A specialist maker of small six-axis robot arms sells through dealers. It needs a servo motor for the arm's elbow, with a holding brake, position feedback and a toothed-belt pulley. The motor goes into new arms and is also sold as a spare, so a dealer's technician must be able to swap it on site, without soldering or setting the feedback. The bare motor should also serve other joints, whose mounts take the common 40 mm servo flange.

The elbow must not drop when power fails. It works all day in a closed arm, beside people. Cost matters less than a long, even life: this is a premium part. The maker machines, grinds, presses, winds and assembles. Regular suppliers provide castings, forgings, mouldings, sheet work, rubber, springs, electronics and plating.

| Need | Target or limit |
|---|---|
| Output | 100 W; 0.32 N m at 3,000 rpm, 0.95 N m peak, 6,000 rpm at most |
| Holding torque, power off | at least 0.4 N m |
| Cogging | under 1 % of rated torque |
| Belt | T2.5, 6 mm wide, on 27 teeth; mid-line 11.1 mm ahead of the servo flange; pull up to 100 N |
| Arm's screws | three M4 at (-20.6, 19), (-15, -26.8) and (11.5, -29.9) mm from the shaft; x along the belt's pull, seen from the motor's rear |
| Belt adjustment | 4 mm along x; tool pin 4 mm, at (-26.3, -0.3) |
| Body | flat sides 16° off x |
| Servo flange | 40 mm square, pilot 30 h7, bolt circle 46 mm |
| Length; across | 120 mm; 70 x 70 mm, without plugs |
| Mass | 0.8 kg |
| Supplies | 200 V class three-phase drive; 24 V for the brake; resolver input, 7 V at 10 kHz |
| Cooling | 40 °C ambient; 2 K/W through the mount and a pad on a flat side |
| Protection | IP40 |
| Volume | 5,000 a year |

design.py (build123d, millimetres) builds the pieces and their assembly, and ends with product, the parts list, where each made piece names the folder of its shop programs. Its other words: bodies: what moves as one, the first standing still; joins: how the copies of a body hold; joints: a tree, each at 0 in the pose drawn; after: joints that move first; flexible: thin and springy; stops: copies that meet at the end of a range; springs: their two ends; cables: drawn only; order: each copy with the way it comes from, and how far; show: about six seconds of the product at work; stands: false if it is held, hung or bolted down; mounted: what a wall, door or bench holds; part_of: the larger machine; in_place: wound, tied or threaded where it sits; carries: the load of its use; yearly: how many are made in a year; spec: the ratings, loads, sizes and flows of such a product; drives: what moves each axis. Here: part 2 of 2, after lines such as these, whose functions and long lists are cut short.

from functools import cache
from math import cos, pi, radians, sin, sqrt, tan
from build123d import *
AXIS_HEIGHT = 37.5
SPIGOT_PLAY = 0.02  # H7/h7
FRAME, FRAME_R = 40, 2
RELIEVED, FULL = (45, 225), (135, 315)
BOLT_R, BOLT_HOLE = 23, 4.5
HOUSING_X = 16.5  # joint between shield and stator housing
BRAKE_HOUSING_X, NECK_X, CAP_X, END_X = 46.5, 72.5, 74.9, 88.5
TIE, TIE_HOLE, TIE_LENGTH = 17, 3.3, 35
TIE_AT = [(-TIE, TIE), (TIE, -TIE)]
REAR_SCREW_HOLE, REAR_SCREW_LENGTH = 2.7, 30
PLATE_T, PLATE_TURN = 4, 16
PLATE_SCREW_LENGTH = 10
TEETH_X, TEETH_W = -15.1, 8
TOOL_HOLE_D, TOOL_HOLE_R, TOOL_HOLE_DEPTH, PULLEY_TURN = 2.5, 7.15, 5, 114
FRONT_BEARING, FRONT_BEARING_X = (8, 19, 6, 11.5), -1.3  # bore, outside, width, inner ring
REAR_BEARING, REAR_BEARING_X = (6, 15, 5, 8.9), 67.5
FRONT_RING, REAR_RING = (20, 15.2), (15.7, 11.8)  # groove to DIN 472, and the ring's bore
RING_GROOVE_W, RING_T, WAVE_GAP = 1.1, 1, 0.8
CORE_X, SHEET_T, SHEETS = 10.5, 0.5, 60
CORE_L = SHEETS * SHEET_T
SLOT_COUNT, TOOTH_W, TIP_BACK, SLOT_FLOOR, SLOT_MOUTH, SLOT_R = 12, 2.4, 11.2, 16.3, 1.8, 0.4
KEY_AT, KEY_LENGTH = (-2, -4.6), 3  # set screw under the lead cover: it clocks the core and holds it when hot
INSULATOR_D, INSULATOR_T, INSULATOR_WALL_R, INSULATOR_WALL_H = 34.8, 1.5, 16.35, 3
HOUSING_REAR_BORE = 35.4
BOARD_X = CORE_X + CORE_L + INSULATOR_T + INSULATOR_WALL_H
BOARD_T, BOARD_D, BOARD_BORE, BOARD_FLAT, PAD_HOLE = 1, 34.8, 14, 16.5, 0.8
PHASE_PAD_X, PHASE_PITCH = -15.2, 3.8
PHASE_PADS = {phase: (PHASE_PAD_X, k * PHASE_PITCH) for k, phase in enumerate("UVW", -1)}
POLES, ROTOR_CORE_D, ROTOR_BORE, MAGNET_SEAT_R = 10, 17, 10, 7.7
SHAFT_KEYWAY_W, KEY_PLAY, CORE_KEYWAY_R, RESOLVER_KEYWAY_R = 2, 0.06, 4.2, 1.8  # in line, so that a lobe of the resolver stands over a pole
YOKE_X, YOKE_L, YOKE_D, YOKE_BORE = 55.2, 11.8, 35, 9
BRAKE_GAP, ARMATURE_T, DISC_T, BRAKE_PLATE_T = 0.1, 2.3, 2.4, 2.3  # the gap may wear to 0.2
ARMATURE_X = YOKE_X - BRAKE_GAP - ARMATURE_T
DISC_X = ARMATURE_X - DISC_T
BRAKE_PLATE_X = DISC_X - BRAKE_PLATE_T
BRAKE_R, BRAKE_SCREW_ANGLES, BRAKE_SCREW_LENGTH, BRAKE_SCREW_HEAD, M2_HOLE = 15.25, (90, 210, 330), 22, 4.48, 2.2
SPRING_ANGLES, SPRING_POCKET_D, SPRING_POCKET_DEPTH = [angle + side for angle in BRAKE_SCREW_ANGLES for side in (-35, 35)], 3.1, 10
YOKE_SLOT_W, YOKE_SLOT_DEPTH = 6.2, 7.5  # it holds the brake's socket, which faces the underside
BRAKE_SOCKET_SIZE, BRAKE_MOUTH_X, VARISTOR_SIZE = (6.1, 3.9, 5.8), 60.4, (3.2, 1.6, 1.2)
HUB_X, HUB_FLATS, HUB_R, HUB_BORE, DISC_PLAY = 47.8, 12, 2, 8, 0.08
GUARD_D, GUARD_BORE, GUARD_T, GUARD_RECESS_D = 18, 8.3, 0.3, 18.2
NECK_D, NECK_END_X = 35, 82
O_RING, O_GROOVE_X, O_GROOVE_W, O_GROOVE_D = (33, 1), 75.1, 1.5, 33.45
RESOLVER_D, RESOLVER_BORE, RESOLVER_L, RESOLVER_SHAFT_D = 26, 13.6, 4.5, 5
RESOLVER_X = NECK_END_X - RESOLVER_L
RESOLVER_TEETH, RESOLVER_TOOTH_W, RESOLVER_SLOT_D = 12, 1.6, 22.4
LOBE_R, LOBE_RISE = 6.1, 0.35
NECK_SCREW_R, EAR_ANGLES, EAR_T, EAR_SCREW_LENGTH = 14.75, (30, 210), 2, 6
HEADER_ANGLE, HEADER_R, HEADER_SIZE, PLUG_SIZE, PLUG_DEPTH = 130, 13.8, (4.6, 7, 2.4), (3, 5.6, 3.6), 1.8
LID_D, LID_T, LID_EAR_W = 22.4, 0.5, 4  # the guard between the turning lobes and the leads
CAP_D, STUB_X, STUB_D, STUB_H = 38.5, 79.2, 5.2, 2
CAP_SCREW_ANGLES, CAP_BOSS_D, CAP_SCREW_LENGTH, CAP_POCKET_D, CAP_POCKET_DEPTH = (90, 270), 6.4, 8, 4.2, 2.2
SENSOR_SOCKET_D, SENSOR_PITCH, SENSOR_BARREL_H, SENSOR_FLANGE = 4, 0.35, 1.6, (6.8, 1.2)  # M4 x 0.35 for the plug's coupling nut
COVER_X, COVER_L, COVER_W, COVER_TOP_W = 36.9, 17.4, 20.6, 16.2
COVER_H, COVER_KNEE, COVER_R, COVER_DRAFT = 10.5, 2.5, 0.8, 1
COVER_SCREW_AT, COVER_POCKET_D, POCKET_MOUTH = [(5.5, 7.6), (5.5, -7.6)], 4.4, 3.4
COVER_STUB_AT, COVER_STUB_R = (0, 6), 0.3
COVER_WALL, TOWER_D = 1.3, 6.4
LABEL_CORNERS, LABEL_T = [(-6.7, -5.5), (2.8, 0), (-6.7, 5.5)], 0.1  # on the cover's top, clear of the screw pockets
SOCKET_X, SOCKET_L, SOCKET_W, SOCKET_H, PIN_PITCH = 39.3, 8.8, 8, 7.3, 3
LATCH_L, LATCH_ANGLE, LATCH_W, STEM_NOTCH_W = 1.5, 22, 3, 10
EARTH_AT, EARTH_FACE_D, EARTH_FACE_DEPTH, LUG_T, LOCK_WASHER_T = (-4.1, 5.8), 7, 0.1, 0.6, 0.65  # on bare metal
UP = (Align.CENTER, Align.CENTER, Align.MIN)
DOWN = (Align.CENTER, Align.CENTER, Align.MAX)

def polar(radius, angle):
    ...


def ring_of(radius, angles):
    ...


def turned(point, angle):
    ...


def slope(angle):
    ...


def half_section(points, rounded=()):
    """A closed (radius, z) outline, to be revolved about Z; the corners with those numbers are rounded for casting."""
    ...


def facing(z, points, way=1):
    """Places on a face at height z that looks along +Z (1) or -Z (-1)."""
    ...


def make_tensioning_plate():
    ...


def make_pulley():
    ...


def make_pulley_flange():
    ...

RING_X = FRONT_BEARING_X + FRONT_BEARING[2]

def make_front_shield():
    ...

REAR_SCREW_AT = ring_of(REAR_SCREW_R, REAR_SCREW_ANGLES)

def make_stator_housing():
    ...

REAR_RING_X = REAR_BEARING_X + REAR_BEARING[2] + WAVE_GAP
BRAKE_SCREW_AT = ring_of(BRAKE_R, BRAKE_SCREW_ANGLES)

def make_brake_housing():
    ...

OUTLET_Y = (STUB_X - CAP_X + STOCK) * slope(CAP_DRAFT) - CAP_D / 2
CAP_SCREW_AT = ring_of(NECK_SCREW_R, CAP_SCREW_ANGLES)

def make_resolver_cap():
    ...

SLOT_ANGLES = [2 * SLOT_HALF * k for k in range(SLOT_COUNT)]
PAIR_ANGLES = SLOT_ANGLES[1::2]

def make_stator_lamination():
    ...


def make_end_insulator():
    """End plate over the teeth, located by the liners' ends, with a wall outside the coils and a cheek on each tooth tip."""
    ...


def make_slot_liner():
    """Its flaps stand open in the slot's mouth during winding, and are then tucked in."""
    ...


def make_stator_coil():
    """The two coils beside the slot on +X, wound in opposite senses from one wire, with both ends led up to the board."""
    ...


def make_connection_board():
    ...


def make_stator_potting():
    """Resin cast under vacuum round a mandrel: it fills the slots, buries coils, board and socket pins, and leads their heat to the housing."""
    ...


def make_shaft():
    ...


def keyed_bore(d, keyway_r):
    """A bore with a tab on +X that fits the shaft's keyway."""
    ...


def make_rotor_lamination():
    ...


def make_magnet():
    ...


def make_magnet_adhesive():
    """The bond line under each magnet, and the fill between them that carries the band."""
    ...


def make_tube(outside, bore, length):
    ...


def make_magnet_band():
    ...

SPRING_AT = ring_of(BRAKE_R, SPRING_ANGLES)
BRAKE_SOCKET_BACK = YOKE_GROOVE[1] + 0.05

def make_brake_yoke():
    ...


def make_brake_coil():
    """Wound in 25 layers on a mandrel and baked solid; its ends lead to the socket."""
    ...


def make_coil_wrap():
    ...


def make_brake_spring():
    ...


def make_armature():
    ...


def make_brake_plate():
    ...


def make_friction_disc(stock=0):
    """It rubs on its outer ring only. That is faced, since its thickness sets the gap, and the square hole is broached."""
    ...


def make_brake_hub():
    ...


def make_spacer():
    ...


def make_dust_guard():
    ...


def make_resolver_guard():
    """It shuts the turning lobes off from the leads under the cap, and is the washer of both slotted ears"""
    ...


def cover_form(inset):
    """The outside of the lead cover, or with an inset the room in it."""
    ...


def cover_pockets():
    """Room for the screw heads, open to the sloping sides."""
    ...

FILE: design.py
def make_lead_cover():
    with BuildPart() as cover:
        add(cover_form(0))
        with BuildSketch(Plane.YZ.offset(-COVER_L / 2 - STUB_H)):  # boss of a cable outlet, left blind since the leads end in a socket
            with Locations(COVER_STUB_AT):
                Circle(STUB_D / 2)
        extrude(amount=STUB_H + COVER_WALL / 2, taper=-COVER_DRAFT)
        fillet(cover.edges().sort_by(Axis.X)[0], COVER_STUB_R)
        add(cover_form(COVER_WALL), mode=Mode.SUBTRACT)
        with BuildPart() as towers:  # round the screw pockets
            with Locations(*COVER_SCREW_AT):
                Cone(TOWER_D / 2, TOWER_D / 2 + COVER_H * slope(COVER_DRAFT), COVER_H, align=UP)
            add(cover_form(COVER_WALL / 2), mode=Mode.INTERSECT)
        with Locations((SOCKET_X - COVER_X - 0.55, 0, COVER_H - COVER_WALL)):  # rib that takes the plug's push
            Box(1, SOCKET_W, 3, align=DOWN)
        add(cover_pockets(), mode=Mode.SUBTRACT)
        with Locations(*COVER_SCREW_AT):
            Hole(M2_HOLE / 2)
        with BuildSketch(Plane.YZ.offset(COVER_L / 2 - 2 * COVER_WALL)):  # doorway of the power socket
            Trapezoid(SOCKET_W + 0.4, SOCKET_H + 0.1, 90 - COVER_DRAFT, align=(Align.CENTER, Align.MIN))
        extrude(amount=3 * COVER_WALL, mode=Mode.SUBTRACT)
    return cover.part


# ---------------------------------------------------------------- bought parts

def make_screw(d, length, head_d, head_h, key):
    """ISO 4762: the face that bears is at z = 0, the shank points down."""
    tip, edge = 0.12 * d, 0.1 * d
    with BuildPart() as screw:
        revolve(half_section([(0, -length), (d / 2 - tip, -length), (d / 2, tip - length), (d / 2, 0), (head_d / 2, 0),
                              (head_d / 2, head_h - edge), (head_d / 2 - edge, head_h), (0, head_h)]), Axis.Z)
        with BuildSketch(Plane.XY.offset(head_h)):
            RegularPolygon(key / 2, 6, major_radius=False)
        extrude(amount=-0.55 * head_h, mode=Mode.SUBTRACT)
    return screw.part


def make_pan_screw(d, length, head_d, head_h):
    """ISO 7045, with its domed head and cross recess."""
    tip, rim = 0.12 * d, (head_d / 2, 0.45 * head_h)
    with BuildPart() as screw:
        with BuildSketch(Plane.XZ):
            with BuildLine():
                Polyline((0.25 * head_d, head_h), (0, head_h), (0, -length), (d / 2 - tip, -length), (d / 2, tip - length), (d / 2, 0), (head_d / 2, 0), rim)
                RadiusArc((0.25 * head_d, head_h), rim, 0.4 * head_d)
            make_face()
        revolve(axis=Axis.Z)
        with Locations((0, 0, head_h)):
            for angle in (0, 90):
                Box(0.5 * head_d, 0.12 * head_d, 0.55 * head_h, rotation=(0, 0, angle), align=DOWN, mode=Mode.SUBTRACT)
    return screw.part


def make_countersunk_screw(d, length, head_d, key):
    """ISO 10642: the top of its head is at z = 0."""
    tip, head_h = 0.1 * d, (head_d - d) / 2
    with BuildPart() as screw:
        revolve(half_section([(0, -length), (d / 2 - tip, -length), (d / 2, tip - length), (d / 2, -head_h), (head_d / 2, 0), (0, 0)]), Axis.Z)
        with BuildSketch():
            RegularPolygon(key / 2, 6, major_radius=False)
        extrude(amount=-0.7 * head_h, mode=Mode.SUBTRACT)
    return screw.part


def make_set_screw(d, length, key):
    """ISO 4026: its top face is at z = 0."""
    tip = 0.15 * d
    with BuildPart() as screw:
        revolve(half_section([(0, -length), (d / 2 - tip, -length), (d / 2, tip - length), (d / 2, 0), (0, 0)]), Axis.Z)
        with BuildSketch():
            RegularPolygon(key / 2, 6, major_radius=False)
        extrude(amount=-0.6 * d, mode=Mode.SUBTRACT)
    return screw.part


def make_inner_ring(bore, outside, width, ring):
    return make_tube(ring, bore, width)


def make_outer_ring(bore, outside, width, ring):
    """With its balls and seals."""
    with BuildPart() as outer:
        add(make_tube(outside, ring + 0.1, width))
        with Locations((0, 0, 0), (0, 0, width - 0.3)):
            Cylinder((outside + bore) / 4 + (outside - bore) / 11, 0.3, align=UP, mode=Mode.SUBTRACT)
    return outer.part


def make_retaining_ring(seat, groove, bore):
    """Its lugs point outward, so that nothing of it comes near the turning ring."""
    with BuildPart() as ring:
        with BuildSketch():
            Circle(groove / 2)
            Circle(bore / 2, mode=Mode.SUBTRACT)
            with Locations(*ring_of((bore + seat) / 4, (65, 115))):
                Circle(0.5, mode=Mode.SUBTRACT)
            with Locations((0, groove / 2)):
                Rectangle(groove / 5, groove / 2, mode=Mode.SUBTRACT)
        extrude(amount=RING_T)
    return ring.part


def make_wave_washer():
    """As fitted: it is 1.5 high when free."""
    t, crest = 0.2, 6.4
    wave = [(crest * k / 4, (WAVE_GAP - t) * (1 - cos(pi * k / 4)) / 2) for k in range(-6, 7)]
    with BuildPart() as washer:
        with BuildSketch(Plane.XZ):
            with BuildLine():
                lower, upper = Spline(*wave), Spline(*[(x, z + t) for x, z in wave])
                Line(lower @ 0, upper @ 0)
                Line(lower @ 1, upper @ 1)
            make_face()
        extrude(amount=REAR_BEARING[1], both=True)
        add(make_tube(REAR_BEARING[1] - 0.3, 11.6, 4 * WAVE_GAP).moved(Location((0, 0, -WAVE_GAP))), mode=Mode.INTERSECT)
    return washer.part


def make_o_ring():
    """Stretched into its groove."""
    with BuildPart() as ring:
        Torus((O_GROOVE_D + O_RING[1]) / 2, O_RING[1] / 2)
    return ring.part


def plug_section(grip=0):
    """The resolver's plug, with its key on +X."""
    with BuildSketch() as section:
        Rectangle(PLUG_SIZE[0] + grip, PLUG_SIZE[1] + grip)
        with Locations((PLUG_SIZE[0] / 2, PLUG_SIZE[1] / 4)):
            Rectangle(0.8, 1)
    return section.sketch


HEADER = Location((*polar(HEADER_R, HEADER_ANGLE), RESOLVER_L), HEADER_ANGLE)


def make_resolver_stator():
    with BuildPart() as stator:
        with BuildSketch():
            Circle(RESOLVER_D / 2 - SPIGOT_PLAY)
            Circle(RESOLVER_SLOT_D / 2, mode=Mode.SUBTRACT)
            with PolarLocations(RESOLVER_SLOT_D / 2 - 1.5, RESOLVER_TEETH):
                Rectangle(4.5, RESOLVER_TOOTH_W)
            with PolarLocations(RESOLVER_BORE / 2, RESOLVER_TEETH):
                Rectangle(1.4, RESOLVER_TOOTH_W + 0.9)
            Circle(RESOLVER_BORE / 2, mode=Mode.SUBTRACT)
        extrude(amount=RESOLVER_L)
        with BuildSketch(Plane.XY.offset(RESOLVER_L)):  # slotted ears, to set the zero
            with PolarLocations(NECK_SCREW_R - 0.8, len(EAR_ANGLES), start_angle=EAR_ANGLES[0]):
                RectangleRounded(5.2, 7, 1.5)
            with PolarLocations(NECK_SCREW_R, len(EAR_ANGLES), start_angle=EAR_ANGLES[0]):
                SlotOverall(4.4, M2_HOLE, rotation=90, mode=Mode.SUBTRACT)
        extrude(amount=EAR_T)
        with Locations(HEADER):
            Box(*HEADER_SIZE, align=UP)
        with BuildSketch(Plane(HEADER).offset(HEADER_SIZE[2])):
            add(plug_section())
        extrude(amount=-PLUG_DEPTH, mode=Mode.SUBTRACT)
    return stator.part


def make_resolver_plug():
    with BuildPart() as plug:
        extrude(plug_section(0.02), PLUG_SIZE[2])
    return plug.part


def make_resolver_winding():
    with BuildPart() as winding:
        with BuildSketch(Plane.YZ.offset(RESOLVER_BORE / 2 + 1)) as coil:
            with Locations((0, RESOLVER_L / 2)):
                RectangleRounded(RESOLVER_TOOTH_W + 1.8, RESOLVER_L + 3, 1.2)
                Rectangle(RESOLVER_TOOTH_W, RESOLVER_L, mode=Mode.SUBTRACT)
        one = extrude(amount=2.7, mode=Mode.PRIVATE)
        with PolarLocations(0, RESOLVER_TEETH):
            add(one)
        with Locations((0, 0, RESOLVER_L + 0.3)):  # the wires that cross from coil to coil
            add(make_tube(RESOLVER_SLOT_D - 0.4, RESOLVER_SLOT_D - 2.2, 0.7))
    return winding.part


def make_resolver_rotor():
    with BuildPart() as rotor:
        with BuildSketch():
            with BuildLine():
                Spline(*[polar(LOBE_R + LOBE_RISE * cos(radians(angle * POLES / 2)), angle) for angle in range(0, 360, 9)], periodic=True)
            make_face()
            add(keyed_bore(RESOLVER_SHAFT_D, RESOLVER_KEYWAY_R), mode=Mode.SUBTRACT)
        extrude(amount=RESOLVER_L)
    return rotor.part


SENSOR_SHANK_L = -OUTLET_Y - sqrt((NECK_D / 2) ** 2 - (SENSOR_FLANGE[0] / 2) ** 2)


def make_sensor_socket():
    """The cap's outside is at z = 0, and the threaded barrel points up; the flange bears inside the cap, and lies in the neck's notch."""
    with BuildPart() as socket:
        Cylinder(SENSOR_SOCKET_D / 2, SENSOR_BARREL_H, align=UP)
        Cylinder(SENSOR_SOCKET_D / 2 + 0.015, SENSOR_SHANK_L, align=DOWN)
        with Locations((0, 0, -SENSOR_SHANK_L)):
            Box(SENSOR_SOCKET_D + 0.1, *SENSOR_FLANGE, align=DOWN)
        with Locations((0, 0, SENSOR_BARREL_H)):
            with PolarLocations(1, 6):
                Hole(0.25, 3)
            with Locations((0, 1.5)):  # keyway
                Box(0.6, 0.4, 1.2, align=DOWN, mode=Mode.SUBTRACT)
    return socket.part


def make_socket_cap():
    with BuildPart() as cap:
        Cylinder(STUB_D / 2, STUB_H, align=UP)
        Cylinder(SENSOR_SOCKET_D / 2, SENSOR_BARREL_H + 0.1, align=UP, mode=Mode.SUBTRACT)
    return cap.part


PIN_MIDDLE = -FRAME / 2 - SOCKET_H / 2 - 0.15


@cache
def make_power_socket():
    """It lies on the housing's side with its mouth to the rear; its stem fills the notch, and brings the phase pins to the board."""
    side, mouth, joint, tongue = -FRAME / 2, SOCKET_X + SOCKET_L, BRAKE_HOUSING_X - 0.05, BOARD_X + BOARD_T
    flat, wall, spigot = -BOARD_FLAT - 0.05, -INSULATOR_D / 2 - 0.05, -HOUSING_REAR_BORE / 2
    with BuildPart() as socket:
        with BuildSketch(Plane.YZ.offset(side)):  # stem
            with Locations((0, BRAKE_HOUSING_X)):
                Circle(STEM_NOTCH_W / 2 - 0.05)
            with Locations((0, joint)):
                Rectangle(STEM_NOTCH_W, STEM_NOTCH_W, align=(Align.CENTER, Align.MAX), mode=Mode.INTERSECT)
        extrude(amount=wall - side)
        with BuildSketch(Plane.XZ):  # tongue
            Polygon((spigot, BOARD_X + 0.1), (flat, BOARD_X + 0.1), (flat, tongue), (PHASE_PAD_X + 1, tongue), (PHASE_PAD_X + 1, tongue + 1), (spigot, tongue + 1), align=None)
        extrude(amount=PHASE_PITCH + 0.8, both=True)
        with Locations(*facing(tongue, PHASE_PADS.values())):
            Cylinder(0.3, BOARD_T + 0.4, align=DOWN)
        with BuildSketch(Plane.XZ):  # body, relieved over the brake housing
            Polygon((side - SOCKET_H, SOCKET_X), (side, SOCKET_X), (side, joint), (side - 0.3, joint), (side - 0.3, mouth), (side - SOCKET_H, mouth), align=None)
        extrude(amount=SOCKET_W / 2, both=True)
        with BuildSketch(Plane.YZ.offset(PIN_MIDDLE)):  # ramps for the plug's two latches
            with Locations((0, mouth - LATCH_L / 2)):
                Trapezoid(SOCKET_W + 2 * LATCH_L * slope(LATCH_ANGLE), LATCH_L, 90 - LATCH_ANGLE)
        extrude(amount=LATCH_W / 2, both=True)
        with BuildSketch(Plane.XY.offset(mouth)):  # a pocket for each pin, and a keyway
            with Locations((PIN_MIDDLE, 0)):
                with GridLocations(PIN_PITCH, PIN_PITCH, 2, 2):
                    Rectangle(2.5, 2.5)
                    Rectangle(0.64, 0.64, mode=Mode.SUBTRACT)
            with Locations((PIN_MIDDLE - PIN_PITCH / 2, PIN_PITCH - 0.2)):
                Rectangle(1, 1)
        extrude(amount=2.5 - SOCKET_L, mode=Mode.SUBTRACT)
    return socket.part


def make_brake_socket():
    """In the yoke's coordinates: it stands on the floor of the slot, with its mouth outward."""
    across, deep, _ = BRAKE_SOCKET_SIZE
    mouth, middle = Plane.XZ.offset(BRAKE_SOCKET_BACK + deep), BRAKE_MOUTH_X - YOKE_X
    with BuildPart() as socket:
        with Locations((0, -BRAKE_SOCKET_BACK - deep / 2, YOKE_SLOT_DEPTH)):
            Box(*BRAKE_SOCKET_SIZE, align=DOWN)
        with BuildSketch(mouth):
            with Locations((0, middle)):
                Rectangle(across - 1.5, 3)
                with GridLocations(2, 1, 2, 1):
                    Rectangle(0.5, 0.5, mode=Mode.SUBTRACT)
            with Locations((1.5, middle + 1.5)):  # keyway
                Rectangle(0.8, 0.8)
        extrude(amount=0.7 - deep, mode=Mode.SUBTRACT)
        with Locations((0, -BRAKE_SOCKET_BACK - deep / 2, middle - 1.5)):  # the plug's latch catches in this pocket
            Box(2, 1.6, 1.4, mode=Mode.SUBTRACT)
    return socket.part


def make_varistor():
    with BuildPart() as varistor:
        Box(*VARISTOR_SIZE, align=DOWN)
    return varistor.part


def make_warning_label():
    with BuildPart() as label:
        with BuildSketch():
            Polygon(*LABEL_CORNERS, align=None)
        extrude(amount=LABEL_T)
    return label.part


LUG_REACH, LUG_BARREL_D = 5, 1.7


def make_earth_lug():
    with BuildPart() as lug:
        with BuildSketch():
            Circle(2.9)
            Rectangle(EARTH_FACE_D / 2 - 0.1, LUG_BARREL_D - 0.2, align=(Align.MIN, Align.CENTER))
            Circle(3.2 / 2, mode=Mode.SUBTRACT)
        extrude(amount=LUG_T)
        with BuildSketch(Plane.YZ.offset(LUG_REACH)):
            with Locations((0, LUG_BARREL_D / 2 + EARTH_FACE_DEPTH + 0.05)):
                Circle(LUG_BARREL_D / 2)
        extrude(amount=-1.9)
    return lug.part


def make_lock_washer():
    """As tightened."""
    with BuildPart() as washer:
        add(make_tube(6, 3.2, LOCK_WASHER_T))
        with PolarLocations(3, 9):
            Box(1.2, 0.3, 4 * LOCK_WASHER_T, mode=Mode.SUBTRACT)
    return washer.part


# ---------------------------------------------------------------- assembly

def at(station, point=(0, 0), turn=0, flipped=False):
    """The place of a piece that lies along the shaft; a flipped one has its Z toward the pulley."""
    return Pos(station, 0, AXIS_HEIGHT) * Plane.YZ.location * Pos(*point) * Rot(0, 0, turn) * Rot(180 * flipped, 0, 0)


def on_side(point=(0, 0), height=0):
    """The place of a piece under the lead cover, that high above the body's side."""
    return Pos(COVER_X, -FRAME / 2, AXIS_HEIGHT) * Plane.XZ.location * Pos(*point, height)


OUTLET = Pos(STUB_X, OUTLET_Y, AXIS_HEIGHT) * Plane.XZ.location

if __name__ == "__main__":
    stator_sheet, rotor_sheet = make_stator_lamination(), make_rotor_lamination()
    liner, coil, magnet, spring, spacer = make_slot_liner(), make_stator_coil(), make_magnet(), make_brake_spring(), make_spacer()
    insulator, pulley_flange = make_end_insulator(), make_pulley_flange()
    plate_screw, tie_screw = make_screw(4, PLATE_SCREW_LENGTH, 7, 4, 3), make_screw(3, TIE_LENGTH, 5.5, 3, 2.5)
    brake_screw = make_countersunk_screw(2, BRAKE_SCREW_LENGTH, BRAKE_SCREW_HEAD, 1.3)
    ear_screw, cap_screw = make_pan_screw(2, EAR_SCREW_LENGTH, 4, 1.6), make_screw(2, CAP_SCREW_LENGTH, 3.8, 2, 1.5)
    rear_screw, cover_screw = make_pan_screw(2.5, REAR_SCREW_LENGTH, 5, 2.1), make_pan_screw(2, 6, 4, 1.6)
    assembly = Compound(children=[
        at(0) * make_front_shield(),  # Front shield-1
        at(HOUSING_X) * make_stator_housing(),  # Stator housing-1
        at(BRAKE_HOUSING_X) * make_brake_housing(),  # Brake housing-1
        at(CAP_X) * make_resolver_cap(),  # Resolver cap-1
        at(-PLATE_T, turn=PLATE_TURN) * make_tensioning_plate(),  # Tensioning plate-1
        *[at(-PLATE_T, point, flipped=True) * plate_screw for point in ring_of(BOLT_R, FULL)],  # Plate screw
        *[at(BRAKE_HOUSING_X, point) * tie_screw for point in TIE_AT],  # Tie screw
        *[at(NECK_X, point) * rear_screw for point in REAR_SCREW_AT],  # Rear screw
        *[at(CORE_X + k * SHEET_T) * stator_sheet for k in range(SHEETS)],  # Stator lamination
        at(CORE_X, flipped=True) * insulator,  # End insulator-1
        at(CORE_X + CORE_L) * insulator,  # End insulator-2
        *[at(CORE_X - INSULATOR_T, turn=angle) * liner for angle in SLOT_ANGLES],  # Slot liner
        *[at(CORE_X + CORE_L / 2, turn=angle) * coil for angle in PAIR_ANGLES],  # Stator coil
        at(BOARD_X) * make_connection_board(),  # Connection board-1
        at(0) * make_power_socket(),  # Power socket-1
        at(0) * make_stator_potting(),  # Stator potting-1
        at(0) * make_shaft(),  # Shaft-1
        *[at(CORE_X + k * SHEET_T) * rotor_sheet for k in range(SHEETS)],  # Rotor lamination
        *[at(CORE_X, turn=360 / POLES * k) * magnet for k in range(POLES)],  # Magnet
        at(CORE_X) * make_magnet_adhesive(),  # Magnet adhesive-1
        at(CORE_X) * make_magnet_band(),  # Magnet band-1
        at(TEETH_X, turn=PULLEY_TURN) * make_pulley(),  # Pulley-1
        at(TEETH_X, flipped=True) * pulley_flange,  # Pulley flange-1
        at(TEETH_X + TEETH_W) * pulley_flange,  # Pulley flange-2
        at(FRONT_BEARING_X) * make_inner_ring(*FRONT_BEARING),  # Front bearing inner ring-1
        at(FRONT_BEARING_X) * make_outer_ring(*FRONT_BEARING),  # Front bearing outer ring-1
        at(RING_X) * make_retaining_ring(FRONT_BEARING[1], *FRONT_RING),  # Retaining ring-1
        at(REAR_BEARING_X) * make_inner_ring(*REAR_BEARING),  # Rear bearing inner ring-1
        at(REAR_BEARING_X) * make_outer_ring(*REAR_BEARING),  # Rear bearing outer ring-1
        at(REAR_BEARING_X + REAR_BEARING[2]) * make_wave_washer(),  # Wave washer-1
        at(REAR_RING_X) * make_retaining_ring(REAR_BEARING[1], *REAR_RING),  # Rear retaining ring-1
        at(YOKE_X + YOKE_L - GUARD_T) * make_dust_guard(),  # Dust guard-1
        at(YOKE_X) * make_brake_yoke(),  # Brake yoke-1
        at(YOKE_X) * make_brake_coil(),  # Brake coil-1
        at(YOKE_X) * make_coil_wrap(),  # Coil wrap-1
        at(YOKE_X) * make_brake_socket(),  # Brake socket-1
        at(YOKE_X + YOKE_SLOT_DEPTH - BRAKE_SOCKET_SIZE[2], (0, -BRAKE_SOCKET_BACK - 1)) * make_varistor(),  # Varistor-1
        *[at(YOKE_X - BRAKE_GAP, point) * spring for point in SPRING_AT],  # Brake spring
        *[at(DISC_X, point) * spacer for point in BRAKE_SCREW_AT],  # Spacer
        at(ARMATURE_X) * make_armature(),  # Armature-1
        at(DISC_X) * make_friction_disc(),  # Friction disc-1
        at(HUB_X) * make_brake_hub(),  # Brake hub-1
        at(BRAKE_PLATE_X) * make_brake_plate(),  # Brake plate-1
        *[at(BRAKE_PLATE_X, point, flipped=True) * brake_screw for point in BRAKE_SCREW_AT],  # Brake screw
        at(RESOLVER_X) * make_resolver_stator(),  # Resolver stator-1
        at(RESOLVER_X) * make_resolver_winding(),  # Resolver winding-1
        at(RESOLVER_X) * make_resolver_rotor(),  # Resolver rotor-1
        at(NECK_END_X + EAR_T, turn=EAR_ANGLES[0]) * make_resolver_guard(),  # Resolver guard-1
        *[at(NECK_END_X + EAR_T + LID_T, point) * ear_screw for point in ring_of(NECK_SCREW_R, EAR_ANGLES)],  # Resolver screw
        at(RESOLVER_X + HEADER_SIZE[2] - PLUG_DEPTH) * HEADER * make_resolver_plug(),  # Resolver plug-1
        at(O_GROOVE_X + O_GROOVE_W / 2) * make_o_ring(),  # Cap O-ring-1
        *[at(END_X - CAP_POCKET_DEPTH, point) * cap_screw for point in CAP_SCREW_AT],  # Cap screw
        OUTLET * make_sensor_socket(),  # Sensor socket-1
        OUTLET * make_socket_cap(),  # Socket cap-1
        on_side(KEY_AT) * make_set_screw(2, KEY_LENGTH, 0.9),  # Core screw-1
        on_side() * make_lead_cover(),  # Lead cover-1
        *[on_side(point, COVER_KNEE) * cover_screw for point in COVER_SCREW_AT],  # Cover screw
        on_side(height=COVER_H) * make_warning_label(),  # Warning label-1
        on_side(EARTH_AT, -EARTH_FACE_DEPTH) * Rot(0, 0, -90) * make_earth_lug(),  # Earth lug-1
        on_side(EARTH_AT, LUG_T - EARTH_FACE_DEPTH) * make_lock_washer(),  # Earth washer-1
        on_side(EARTH_AT, LUG_T + LOCK_WASHER_T - EARTH_FACE_DEPTH) * make_pan_screw(3, 4, 5.6, 2.4),  # Earth screw-1
    ])

REAR, FRONT, SIDE = [1, 0, 0], [-1, 0, 0], [0, -1, 0]
BLACK = "#222325 paint"
RESOLVER = "frameless reluctance resolver 26 mm, 5X, keyed rotor, 7 V 10 kHz"


def copies(piece, count):
    return [f"{piece}-{k + 1}" for k in range(count)]


def made(folder, material, finish, **more):
    return {"folder": folder, "material": material, "finish": finish, **more}


def spot(station, y=0, z=0):
    return [round(station, 3), round(y, 3), round(AXIS_HEIGHT + z, 3)]


def put(names, way, travel):
    return {"put": [names] if isinstance(names, str) else names, "from": way, "travel": travel}


def wire(d, colour, *points):
    return {"d": d, "finish": f"{colour} plastic", "through": [["stator", place, way] for place, way in points]}


STATOR_SHEETS, ROTOR_SHEETS = copies("Stator lamination", SHEETS), copies("Rotor lamination", SHEETS)
COILS, LINERS, MAGNETS = copies("Stator coil", len(PAIR_ANGLES)), copies("Slot liner", SLOT_COUNT), copies("Magnet", POLES)
INSULATORS = copies("End insulator", 2)
SHEETS_IN_SHIELD = round((HOUSING_X + 0.5 - CORE_X) / SHEET_T)

# Ways of the wires
LOOP_X, LOOP = 85.4, [(9.5, 195), (8.8, 285), (8, 15), (7.3, 105)]  # radius, angle


def earth_wire():
    """It comes crimped to the socket's earth pin."""
    x, z, pin = COVER_X + EARTH_AT[0], EARTH_AT[1] - LUG_REACH, -PIN_PITCH / 2
    return wire(0.9, "green", (spot(x, -FRAME / 2 - LUG_BARREL_D / 2, z), [0, 0, -1]), (spot(x + 2.9, PIN_MIDDLE + 2, z - 2.9), REAR),
                (spot(SOCKET_X, PIN_MIDDLE - pin, pin), REAR))


def sensor_pair(colour, k):
    """It lies in a loop between the guard and the cap's floor, long enough to lift the cap off and reach the plug."""
    apart, inner = 0.9 * k, OUTLET_Y + SENSOR_SHANK_L + SENSOR_FLANGE[1]
    loop = [(spot(LOOP_X, *polar(radius + apart, angle)), [0, *polar(1, angle + 90)]) for radius, angle in LOOP]
    plug = turned((HEADER_R - PLUG_SIZE[0] / 2, -apart), HEADER_ANGLE)
    return wire(0.6, colour, (spot(STUB_X, inner, -apart), [0, 1, 0]), (spot(STUB_X + 2, inner + 2, -apart), REAR), (spot(LOOP_X - 2, inner + 2, -apart), REAR),
                (spot(LOOP_X, inner + 4, -apart), [0, 1, 0]), *loop, (spot(LOOP_X, *plug), [0, *polar(1, HEADER_ANGLE)]))


SENSOR_THREAD = {"d": SENSOR_SOCKET_D, "pitch": SENSOR_PITCH, "from": [0, 0, 0], "to": [0, 0, SENSOR_BARREL_H]}

product = {
    "name": "Robot elbow servo motor, 100 W, with brake, resolver, tensioning plate and pulley",
    "yearly": 5000,
    "part_of": "six-axis robot arm",
    "stands": False,
    "mounted": ["Tensioning plate-1"],
    "pieces": {
        "Front shield": made("front_shield", "aluminium A380", BLACK),
        "Stator housing": made("stator_housing", "aluminium 6063-T6", BLACK),
        "Brake housing": made("brake_housing", "aluminium A380", BLACK),
        "Resolver cap": made("resolver_cap", "aluminium A380", BLACK),
        "Tensioning plate": made("tensioning_plate", "mild steel S235", "zinc steel"),
        "Pulley": made("pulley", "steel C45", "zinc steel", set=True),
        "Pulley flange": made("pulley_flange", "steel DC01", "zinc steel"),
        "Stator lamination": made("stator_lamination", "electrical steel M400-50A", "steel"),
        "End insulator": made("end_insulator", "PPS-GF40", "#b8a880 plastic"),
        "Slot liner": made("slot_liner", "PET", "#e8e0c0 plastic"),  # faced on both sides with aramid paper, class F (155 C)
        "Connection board": made("connection_board", "FR4", "green plastic"),
        "Shaft": made("shaft", "steel C45", "steel"),
        "Rotor lamination": made("rotor_lamination", "electrical steel M400-50A", "steel"),
        "Brake yoke": made("brake_yoke", "free-cutting steel 11SMnPb30", "zinc steel"),
        "Brake spring": made("brake_spring", "stainless steel 304", "stainless steel"),
        "Armature": made("armature", "steel DC01", "nickel"),
        "Friction disc": made("friction_disc", "bakelite", "#5a4030 plastic"),  # a phenolic-bonded holding-brake lining, static friction 0.4 or more
        "Brake hub": made("brake_hub", "steel C45", "steel"),
        "Brake plate": made("brake_plate", "steel DC01", "nickel"),
        "Spacer": made("spacer", "free-cutting steel 11SMnPb30", "steel"),
        "Dust guard": made("dust_guard", "stainless steel 304", "stainless steel"),
        "Resolver guard": made("resolver_guard", "stainless steel 304", "stainless steel"),
        "Lead cover": made("lead_cover", "PBT-GF30 V0", "#1c1c1e plastic"),
        # Wire, tape and resin are bought by the reel or the can, and the maker winds, wraps and pours them
        "Stator coil": {"bought": "enamelled copper winding wire 0.25 mm, grade 2, class H, 2 x 80 turns, 0.9 A", "material": "copper", "finish": "copper", "grams": 5.7},
        "Stator potting": {"bought": "filled epoxy potting resin, class F, 1 W/mK", "material": "epoxy resin", "finish": "#303030 plastic", "grams": 12},
        "Brake coil": {"bought": "self-bonding enamelled copper winding wire 0.16 mm, class H, 1050 turns, 24 V 9.5 W", "material": "copper", "finish": "copper", "grams": 13.5},
        "Coil wrap": {"bought": "polyimide insulating tape, wound to 0.15 mm", "material": "polyimide", "finish": "#c07818 plastic", "grams": 0.4},
        "Magnet": {"bought": "NdFeB bread-loaf magnet N45SH 4.3 x 2.3 x 30", "material": "steel", "finish": "nickel", "grams": 2.1},
        "Magnet adhesive": {"bought": "heat-curing epoxy resin for bonding magnets, 180 C", "material": "epoxy resin", "finish": "#707070 plastic", "grams": 0.8},
        "Magnet band": {"bought": "glass fibre and epoxy banding tape 0.15 mm", "material": "glass fibre", "finish": "#b8a860 plastic", "grams": 0.5},
        "Front bearing inner ring": {"bought": "BEARING 698"},
        "Front bearing outer ring": {"bought": "BEARING 698"},
        "Rear bearing inner ring": {"bought": "BEARING 696"},
        "Rear bearing outer ring": {"bought": "BEARING 696"},
        "Retaining ring": {"bought": "inverted internal retaining ring JV 19 x 1", "material": "spring steel", "finish": "blackened steel", "grams": 0.8, "flexible": True},
        "Rear retaining ring": {"bought": "inverted internal retaining ring 15 x 1", "material": "spring steel", "finish": "blackened steel", "grams": 0.6, "flexible": True},
        "Wave washer": {"bought": "wave spring washer 14.7 x 11.6 x 0.2, free height 1.5", "material": "spring steel", "finish": "steel", "grams": 0.1, "flexible": True},
        "Resolver stator": {"bought": RESOLVER, "material": "steel", "finish": "steel", "grams": 9},
        "Resolver winding": {"bought": RESOLVER, "material": "copper", "finish": "copper", "grams": 4},
        "Resolver rotor": {"bought": RESOLVER, "material": "steel", "finish": "steel", "grams": 3.4},
        "Resolver plug": {"bought": "wire-to-board plug, 6 poles, 0.8 mm pitch, keyed, 30 V 0.5 A, 130 C", "material": "PBT-GF30 V0", "finish": "white plastic", "grams": 0.07},
        "Sensor socket": {"bought": "miniature circular socket M4 x 0.35, screw-locking, 6 poles, screen on its shell, keyed, 30 V 0.5 A", "material": "brass",
                          "finish": "nickel", "grams": 0.5, "threads": [{"male": True, **SENSOR_THREAD}]},
        "Socket cap": {"bought": "protective screw cap M4 x 0.35", "material": "PA6", "finish": "#a0a0a0 plastic", "grams": 0.03, "threads": [{"male": False, **SENSOR_THREAD}]},

        "Power socket": {"bought": "board-mount motor socket, 3 poles and leading earth, 3 mm pitch, keyed, latching, 250 V 5 A", "material": "PBT-GF30 V0",
                         "finish": "black plastic", "grams": 1.2},
        "Brake socket": {"bought": "socket, 2 poles, 2 mm pitch, keyed, latching, 50 V 2 A, 150 C", "material": "PPS-GF40", "finish": "black plastic", "grams": 0.15},
        "Varistor": {"bought": "multilayer chip varistor 1206, 30 V DC, 150 C", "material": "ceramic", "finish": "#505050 plastic", "grams": 0.03},
        "Warning label": {"bought": "self-adhesive hot-surface label, ISO 7010 W017, 11 mm, 150 C", "material": "polyimide", "finish": "yellow plastic", "grams": 0.01},
        "Earth lug": {"bought": "ring terminal M3, tinned", "material": "brass", "finish": "tin", "grams": 0.15},
        "Earth washer": {"bought": "serrated lock washer DIN 6798 A 3.2, captive on its screw", "material": "spring steel", "finish": "zinc steel", "grams": 0.06},
        "Cap O-ring": {"bought": f"ORING {O_RING[0]}x{O_RING[1]}", "material": "rubber FKM"},
        "Plate screw": {"bought": f"ISO4762 M4x{PLATE_SCREW_LENGTH}", "finish": "blackened steel"},
        "Tie screw": {"bought": f"ISO4762 M3x{TIE_LENGTH}", "finish": "zinc steel"},
        "Rear screw": {"bought": f"ISO7045 M2.5x{REAR_SCREW_LENGTH}", "finish": "zinc steel"},
        "Brake screw": {"bought": f"ISO10642 M2x{BRAKE_SCREW_LENGTH}"},
        "Resolver screw": {"bought": f"ISO7045 M2x{EAR_SCREW_LENGTH}"},
        "Cap screw": {"bought": f"ISO4762 M2x{CAP_SCREW_LENGTH}"},
        "Cover screw": {"bought": "ISO7045 M2x6", "finish": "zinc steel"},
        "Core screw": {"bought": f"ISO4026 M2x{KEY_LENGTH}"},
        "Earth screw": {"bought": "ISO7045 M3x4", "finish": "zinc steel"},
    },
    "bodies": {
        "stator": ["Front shield-1"],
        "rotor": ["Shaft-1", *ROTOR_SHEETS, *MAGNETS, "Magnet adhesive-1", "Magnet band-1", "Pulley-1", *copies("Pulley flange", 2),
                  "Front bearing inner ring-1", "Rear bearing inner ring-1", "Brake hub-1", "Resolver rotor-1",
                  "Friction disc-1"],  # it also floats along the hub when the brake is released
        "armature": ["Armature-1"],
    },
    # Every screw but the earth screw goes in with medium threadlocker, which is not listed as a join
    "joins": [
        *[[a, b, "glue"] for stack in (STATOR_SHEETS, ROTOR_SHEETS) for a, b in zip(stack, stack[1:])],  # bonding varnish
        *[[sheet, "Stator housing-1", "press"] for sheet in STATOR_SHEETS[SHEETS_IN_SHIELD:]],  # a shrink fit
        *[["Stator potting-1", piece, "glue"] for piece in (*INSULATORS, *LINERS, *COILS, "Connection board-1", "Power socket-1", "Stator housing-1")],
        *[[piece, "Connection board-1", "solder"] for piece in (*COILS, "Power socket-1")],
        *[[sheet, "Shaft-1", "press"] for sheet in ROTOR_SHEETS],
        *[["Magnet adhesive-1", piece, "glue"] for piece in (*ROTOR_SHEETS, *MAGNETS, "Magnet band-1")],
        ["Pulley-1", "Shaft-1", "press"], ["Brake hub-1", "Shaft-1", "press"], ["Resolver rotor-1", "Shaft-1", "press"],
        *[["Pulley-1", flange, "stake"] for flange in copies("Pulley flange", 2)],
        ["Front bearing inner ring-1", "Shaft-1", "press"], ["Rear bearing inner ring-1", "Shaft-1", "press"],
        ["Retaining ring-1", "Front shield-1", "snap"], ["Rear retaining ring-1", "Brake housing-1", "snap"],  # closed with pliers
        ["Coil wrap-1", "Brake coil-1", "glue"],
        ["Coil wrap-1", "Brake yoke-1", "glue"], ["Brake socket-1", "Brake yoke-1", "glue"],  # potted
        ["Brake coil-1", "Brake socket-1", "solder"], ["Varistor-1", "Brake socket-1", "solder"],
        ["Sensor socket-1", "Resolver cap-1", "press"], ["Resolver plug-1", "Resolver stator-1", "press"],
        ["Warning label-1", "Lead cover-1", "glue"],
    ],
    "joints": [
        {"name": "shaft", "type": "hinge", "on": "stator", "moves": "rotor", "at": spot(0), "axis": REAR, "after": {"brake": BRAKE_GAP}},
        {"name": "brake", "type": "slide", "on": "stator", "moves": "armature", "at": spot(ARMATURE_X), "axis": REAR, "range": [0, BRAKE_GAP]},
    ],
    "stops": [{"joint": "brake", "at": 0, "between": ["Armature-1", "Friction disc-1"]},
              {"joint": "brake", "at": BRAKE_GAP, "between": ["Armature-1", "Brake yoke-1"]}],
    "springs": [{"copy": f"Brake spring-{k + 1}", "from": ["armature", spot(YOKE_X - BRAKE_GAP, *point)], "to": ["stator", spot(YOKE_X + SPRING_POCKET_DEPTH, *point)]}
                for k, point in enumerate(SPRING_AT)],
    # 0.36 N m an ampere and 8.6 ohm a phase; 3000 rpm rated, and 6000 at most, where the winding gives back 131 V
    # Six springs apply the brake with 70 N, which holds 0.65 N m, and 0.49 N m if the lining's friction falls to 0.3
    "drives": [{"joint": "shaft", "by": ["Stator coil-1", "Magnet-1"], "rated": 0.32, "peak": 0.95, "speed": 36000, "brake": True}],
    # Rails, all from the robot's controller, which holds the fuses, the overload model, the brake test and the stop circuit that cuts the first two:
    #   motor: three phases from a 200 V class drive, 0.9 A rated, 2.8 A peak; power socket, its pins in the connection board, six pairs of coils in star
    #   brake: 24 V DC, 0.4 A from the brake output; a socket of its own in the yoke, with the coil's ends and a varistor on its tails
    #   earth: power socket, green wire, lug on the stator housing
    #   resolver: 7 V 10 kHz, 50 mA from the measuring board; sensor socket, three twisted pairs (excitation, sine, cosine), plug in the resolver's header
    "cables": [
        earth_wire(),
        *[sensor_pair(colour, k) for k, colour in zip((-1, 0, 1), ("red", "yellow", "blue"))],
    ],
    "order": [
        {"put": ["Shaft-1"]},  # the motor is built on its shaft, which the nest holds and backs under the press, so that no bearing takes the force
        {"group": "rotor core", "steps": [{"put": [ROTOR_SHEETS[0]]}, *[put(sheet, REAR, 2) for sheet in ROTOR_SHEETS[1:]]]},  # stacked in the die, and baked
        put("@rotor core", REAR, 75),
        {"put": ["Magnet adhesive-1"], "in_place": "poured"},
        *[put(magnet, [0, *polar(1, 360 / POLES * k)], 5) for k, magnet in enumerate(MAGNETS)],
        {"put": ["Magnet band-1"], "in_place": "wound"},
        {"group": "shield", "steps": [
            {"put": ["Front shield-1"]},
            put(["Front bearing inner ring-1", "Front bearing outer ring-1"], REAR, 20),
            put("Retaining ring-1", REAR, 15)]},
        put("@shield", FRONT, 35),  # by a sleeve on the inner ring, through the shield's lip, with the hub's shoulder on a hollow anvil
        {"group": "board", "steps": [{"put": ["Connection board-1"]}, put("Power socket-1", REAR, 8)]},
        {"group": "stator", "steps": [
            {"put": [STATOR_SHEETS[0]]},
            *[put(sheet, REAR, 2) for sheet in STATOR_SHEETS[1:]],
            put(LINERS, REAR, 40),
            put(INSULATORS[0], FRONT, 5),
            put(INSULATORS[1], REAR, 5),
            {"put": COILS, "in_place": "wound"},
            put("Stator housing-1", REAR, 35),  # at 150 C
            put("Core screw-1", SIDE, 6),
            put("@board", REAR, 10),
            {"put": ["Stator potting-1"], "in_place": "poured"}]},
        put("@stator", REAR, 80),  # on the slide of a jig, whose centres hold both ends of the shaft against the magnets' pull
        put(copies("Tie screw", 2), REAR, 40),  # a fork keeps the shield from turning
        put("Brake hub-1", REAR, 42),  # in the same jig, by a sleeve over its rear centre; the shaft's front face stands on the anvil, and the slide is left free
        {"group": "coil", "steps": [
            {"put": ["Brake coil-1"]},
            {"put": ["Coil wrap-1"], "in_place": "wound"},
            put("Brake socket-1", [0, 0, -1], 3),
            put("Varistor-1", FRONT, 3)]},
        {"group": "yoke", "steps": [{"put": ["Brake yoke-1"]}, put("@coil", FRONT, 10), put("Dust guard-1", REAR, 2)]},
        {"group": "brake", "steps": [
            {"put": ["Brake housing-1"]},
            put("@yoke", FRONT, 25),
            put(copies("Brake spring", len(SPRING_AT)), FRONT, 22),
            put("Armature-1", FRONT, 12),
            put(copies("Spacer", 3), FRONT, 12),
            put("Friction disc-1", FRONT, 10),
            put("Brake plate-1", FRONT, 8),
            put(copies("Brake screw", 3), FRONT, 28)]},
        put("@brake", REAR, 42),  # released through its socket, and slid on without force while the shaft is turned, until the hub is in the disc
        put(copies("Rear screw", 4), REAR, 40),
        put(["Rear bearing inner ring-1", "Rear bearing outer ring-1"], REAR, 18),  # only now, by a sleeve on its inner ring, on the same anvil
        put("Wave washer-1", REAR, 12),
        put("Rear retaining ring-1", REAR, 12),
        put(["Resolver stator-1", "Resolver winding-1", "Resolver rotor-1"], REAR, 12),  # its rotor by a sleeve, on the same anvil
        put("Resolver guard-1", REAR, 4),
        put(copies("Resolver screw", 2), REAR, 10),  # tightened once the zero is trimmed
        put("Cap O-ring-1", REAR, 12),
        put("Resolver plug-1", REAR, 4),
        {"group": "cap", "steps": [{"put": ["Resolver cap-1"]}, put("Sensor socket-1", [0, 1, 0], 5), put("Socket cap-1", SIDE, 3)]},
        put("@cap", REAR, 12),
        put(copies("Cap screw", 2), REAR, 14),
        put("Earth lug-1", SIDE, 3),
        {"group": "earth", "steps": [{"put": ["Earth screw-1"]}, put("Earth washer-1", [0, 1, 0], 5)]},
        put("@earth", SIDE, 6),
        put("Lead cover-1", SIDE, 10),
        put(copies("Cover screw", 2), SIDE, 16),
        put("Warning label-1", SIDE, 5),
        put("Tensioning plate-1", FRONT, 16),
        put(copies("Plate screw", 2), FRONT, 12),
        {"group": "pulley", "steps": [{"put": ["Pulley-1"]}, put("Pulley flange-1", FRONT, 4), put("Pulley flange-2", REAR, 8)]},
        put("@pulley", FRONT, 15),  # oiled, and drawn on by a 12.9 screw in the shaft's end, so that no bearing takes the force
    ],
    "show": [
        {"move": {"brake": BRAKE_GAP}, "seconds": 0.4},
        {"move": {"shaft": 720}, "seconds": 2.2},
        {"move": {"shaft": -360}, "seconds": 2.2},
        {"move": {"shaft": 0}, "seconds": 1},
        {"move": {"brake": 0}, "seconds": 0.4},
    ],
    "carries": [{"on": ["Pulley-1"], "newtons": 100, "way": [0, *polar(1, PLATE_TURN)]}],  # the belt's pull at peak torque, along the slots
    "spec": {
        "size": [105.4, 60.92, None],
        "grams": 700,
        "volts": 200, "watts": 100, "ip": 40,  # 40 W of loss leave by the housing, the plate and the arm's cooling pad; at 2 K/W and 40 C the winding reaches 133 C
        "loads": [{"joint": "shaft", "newton_metres": 0.95}],
    },
}
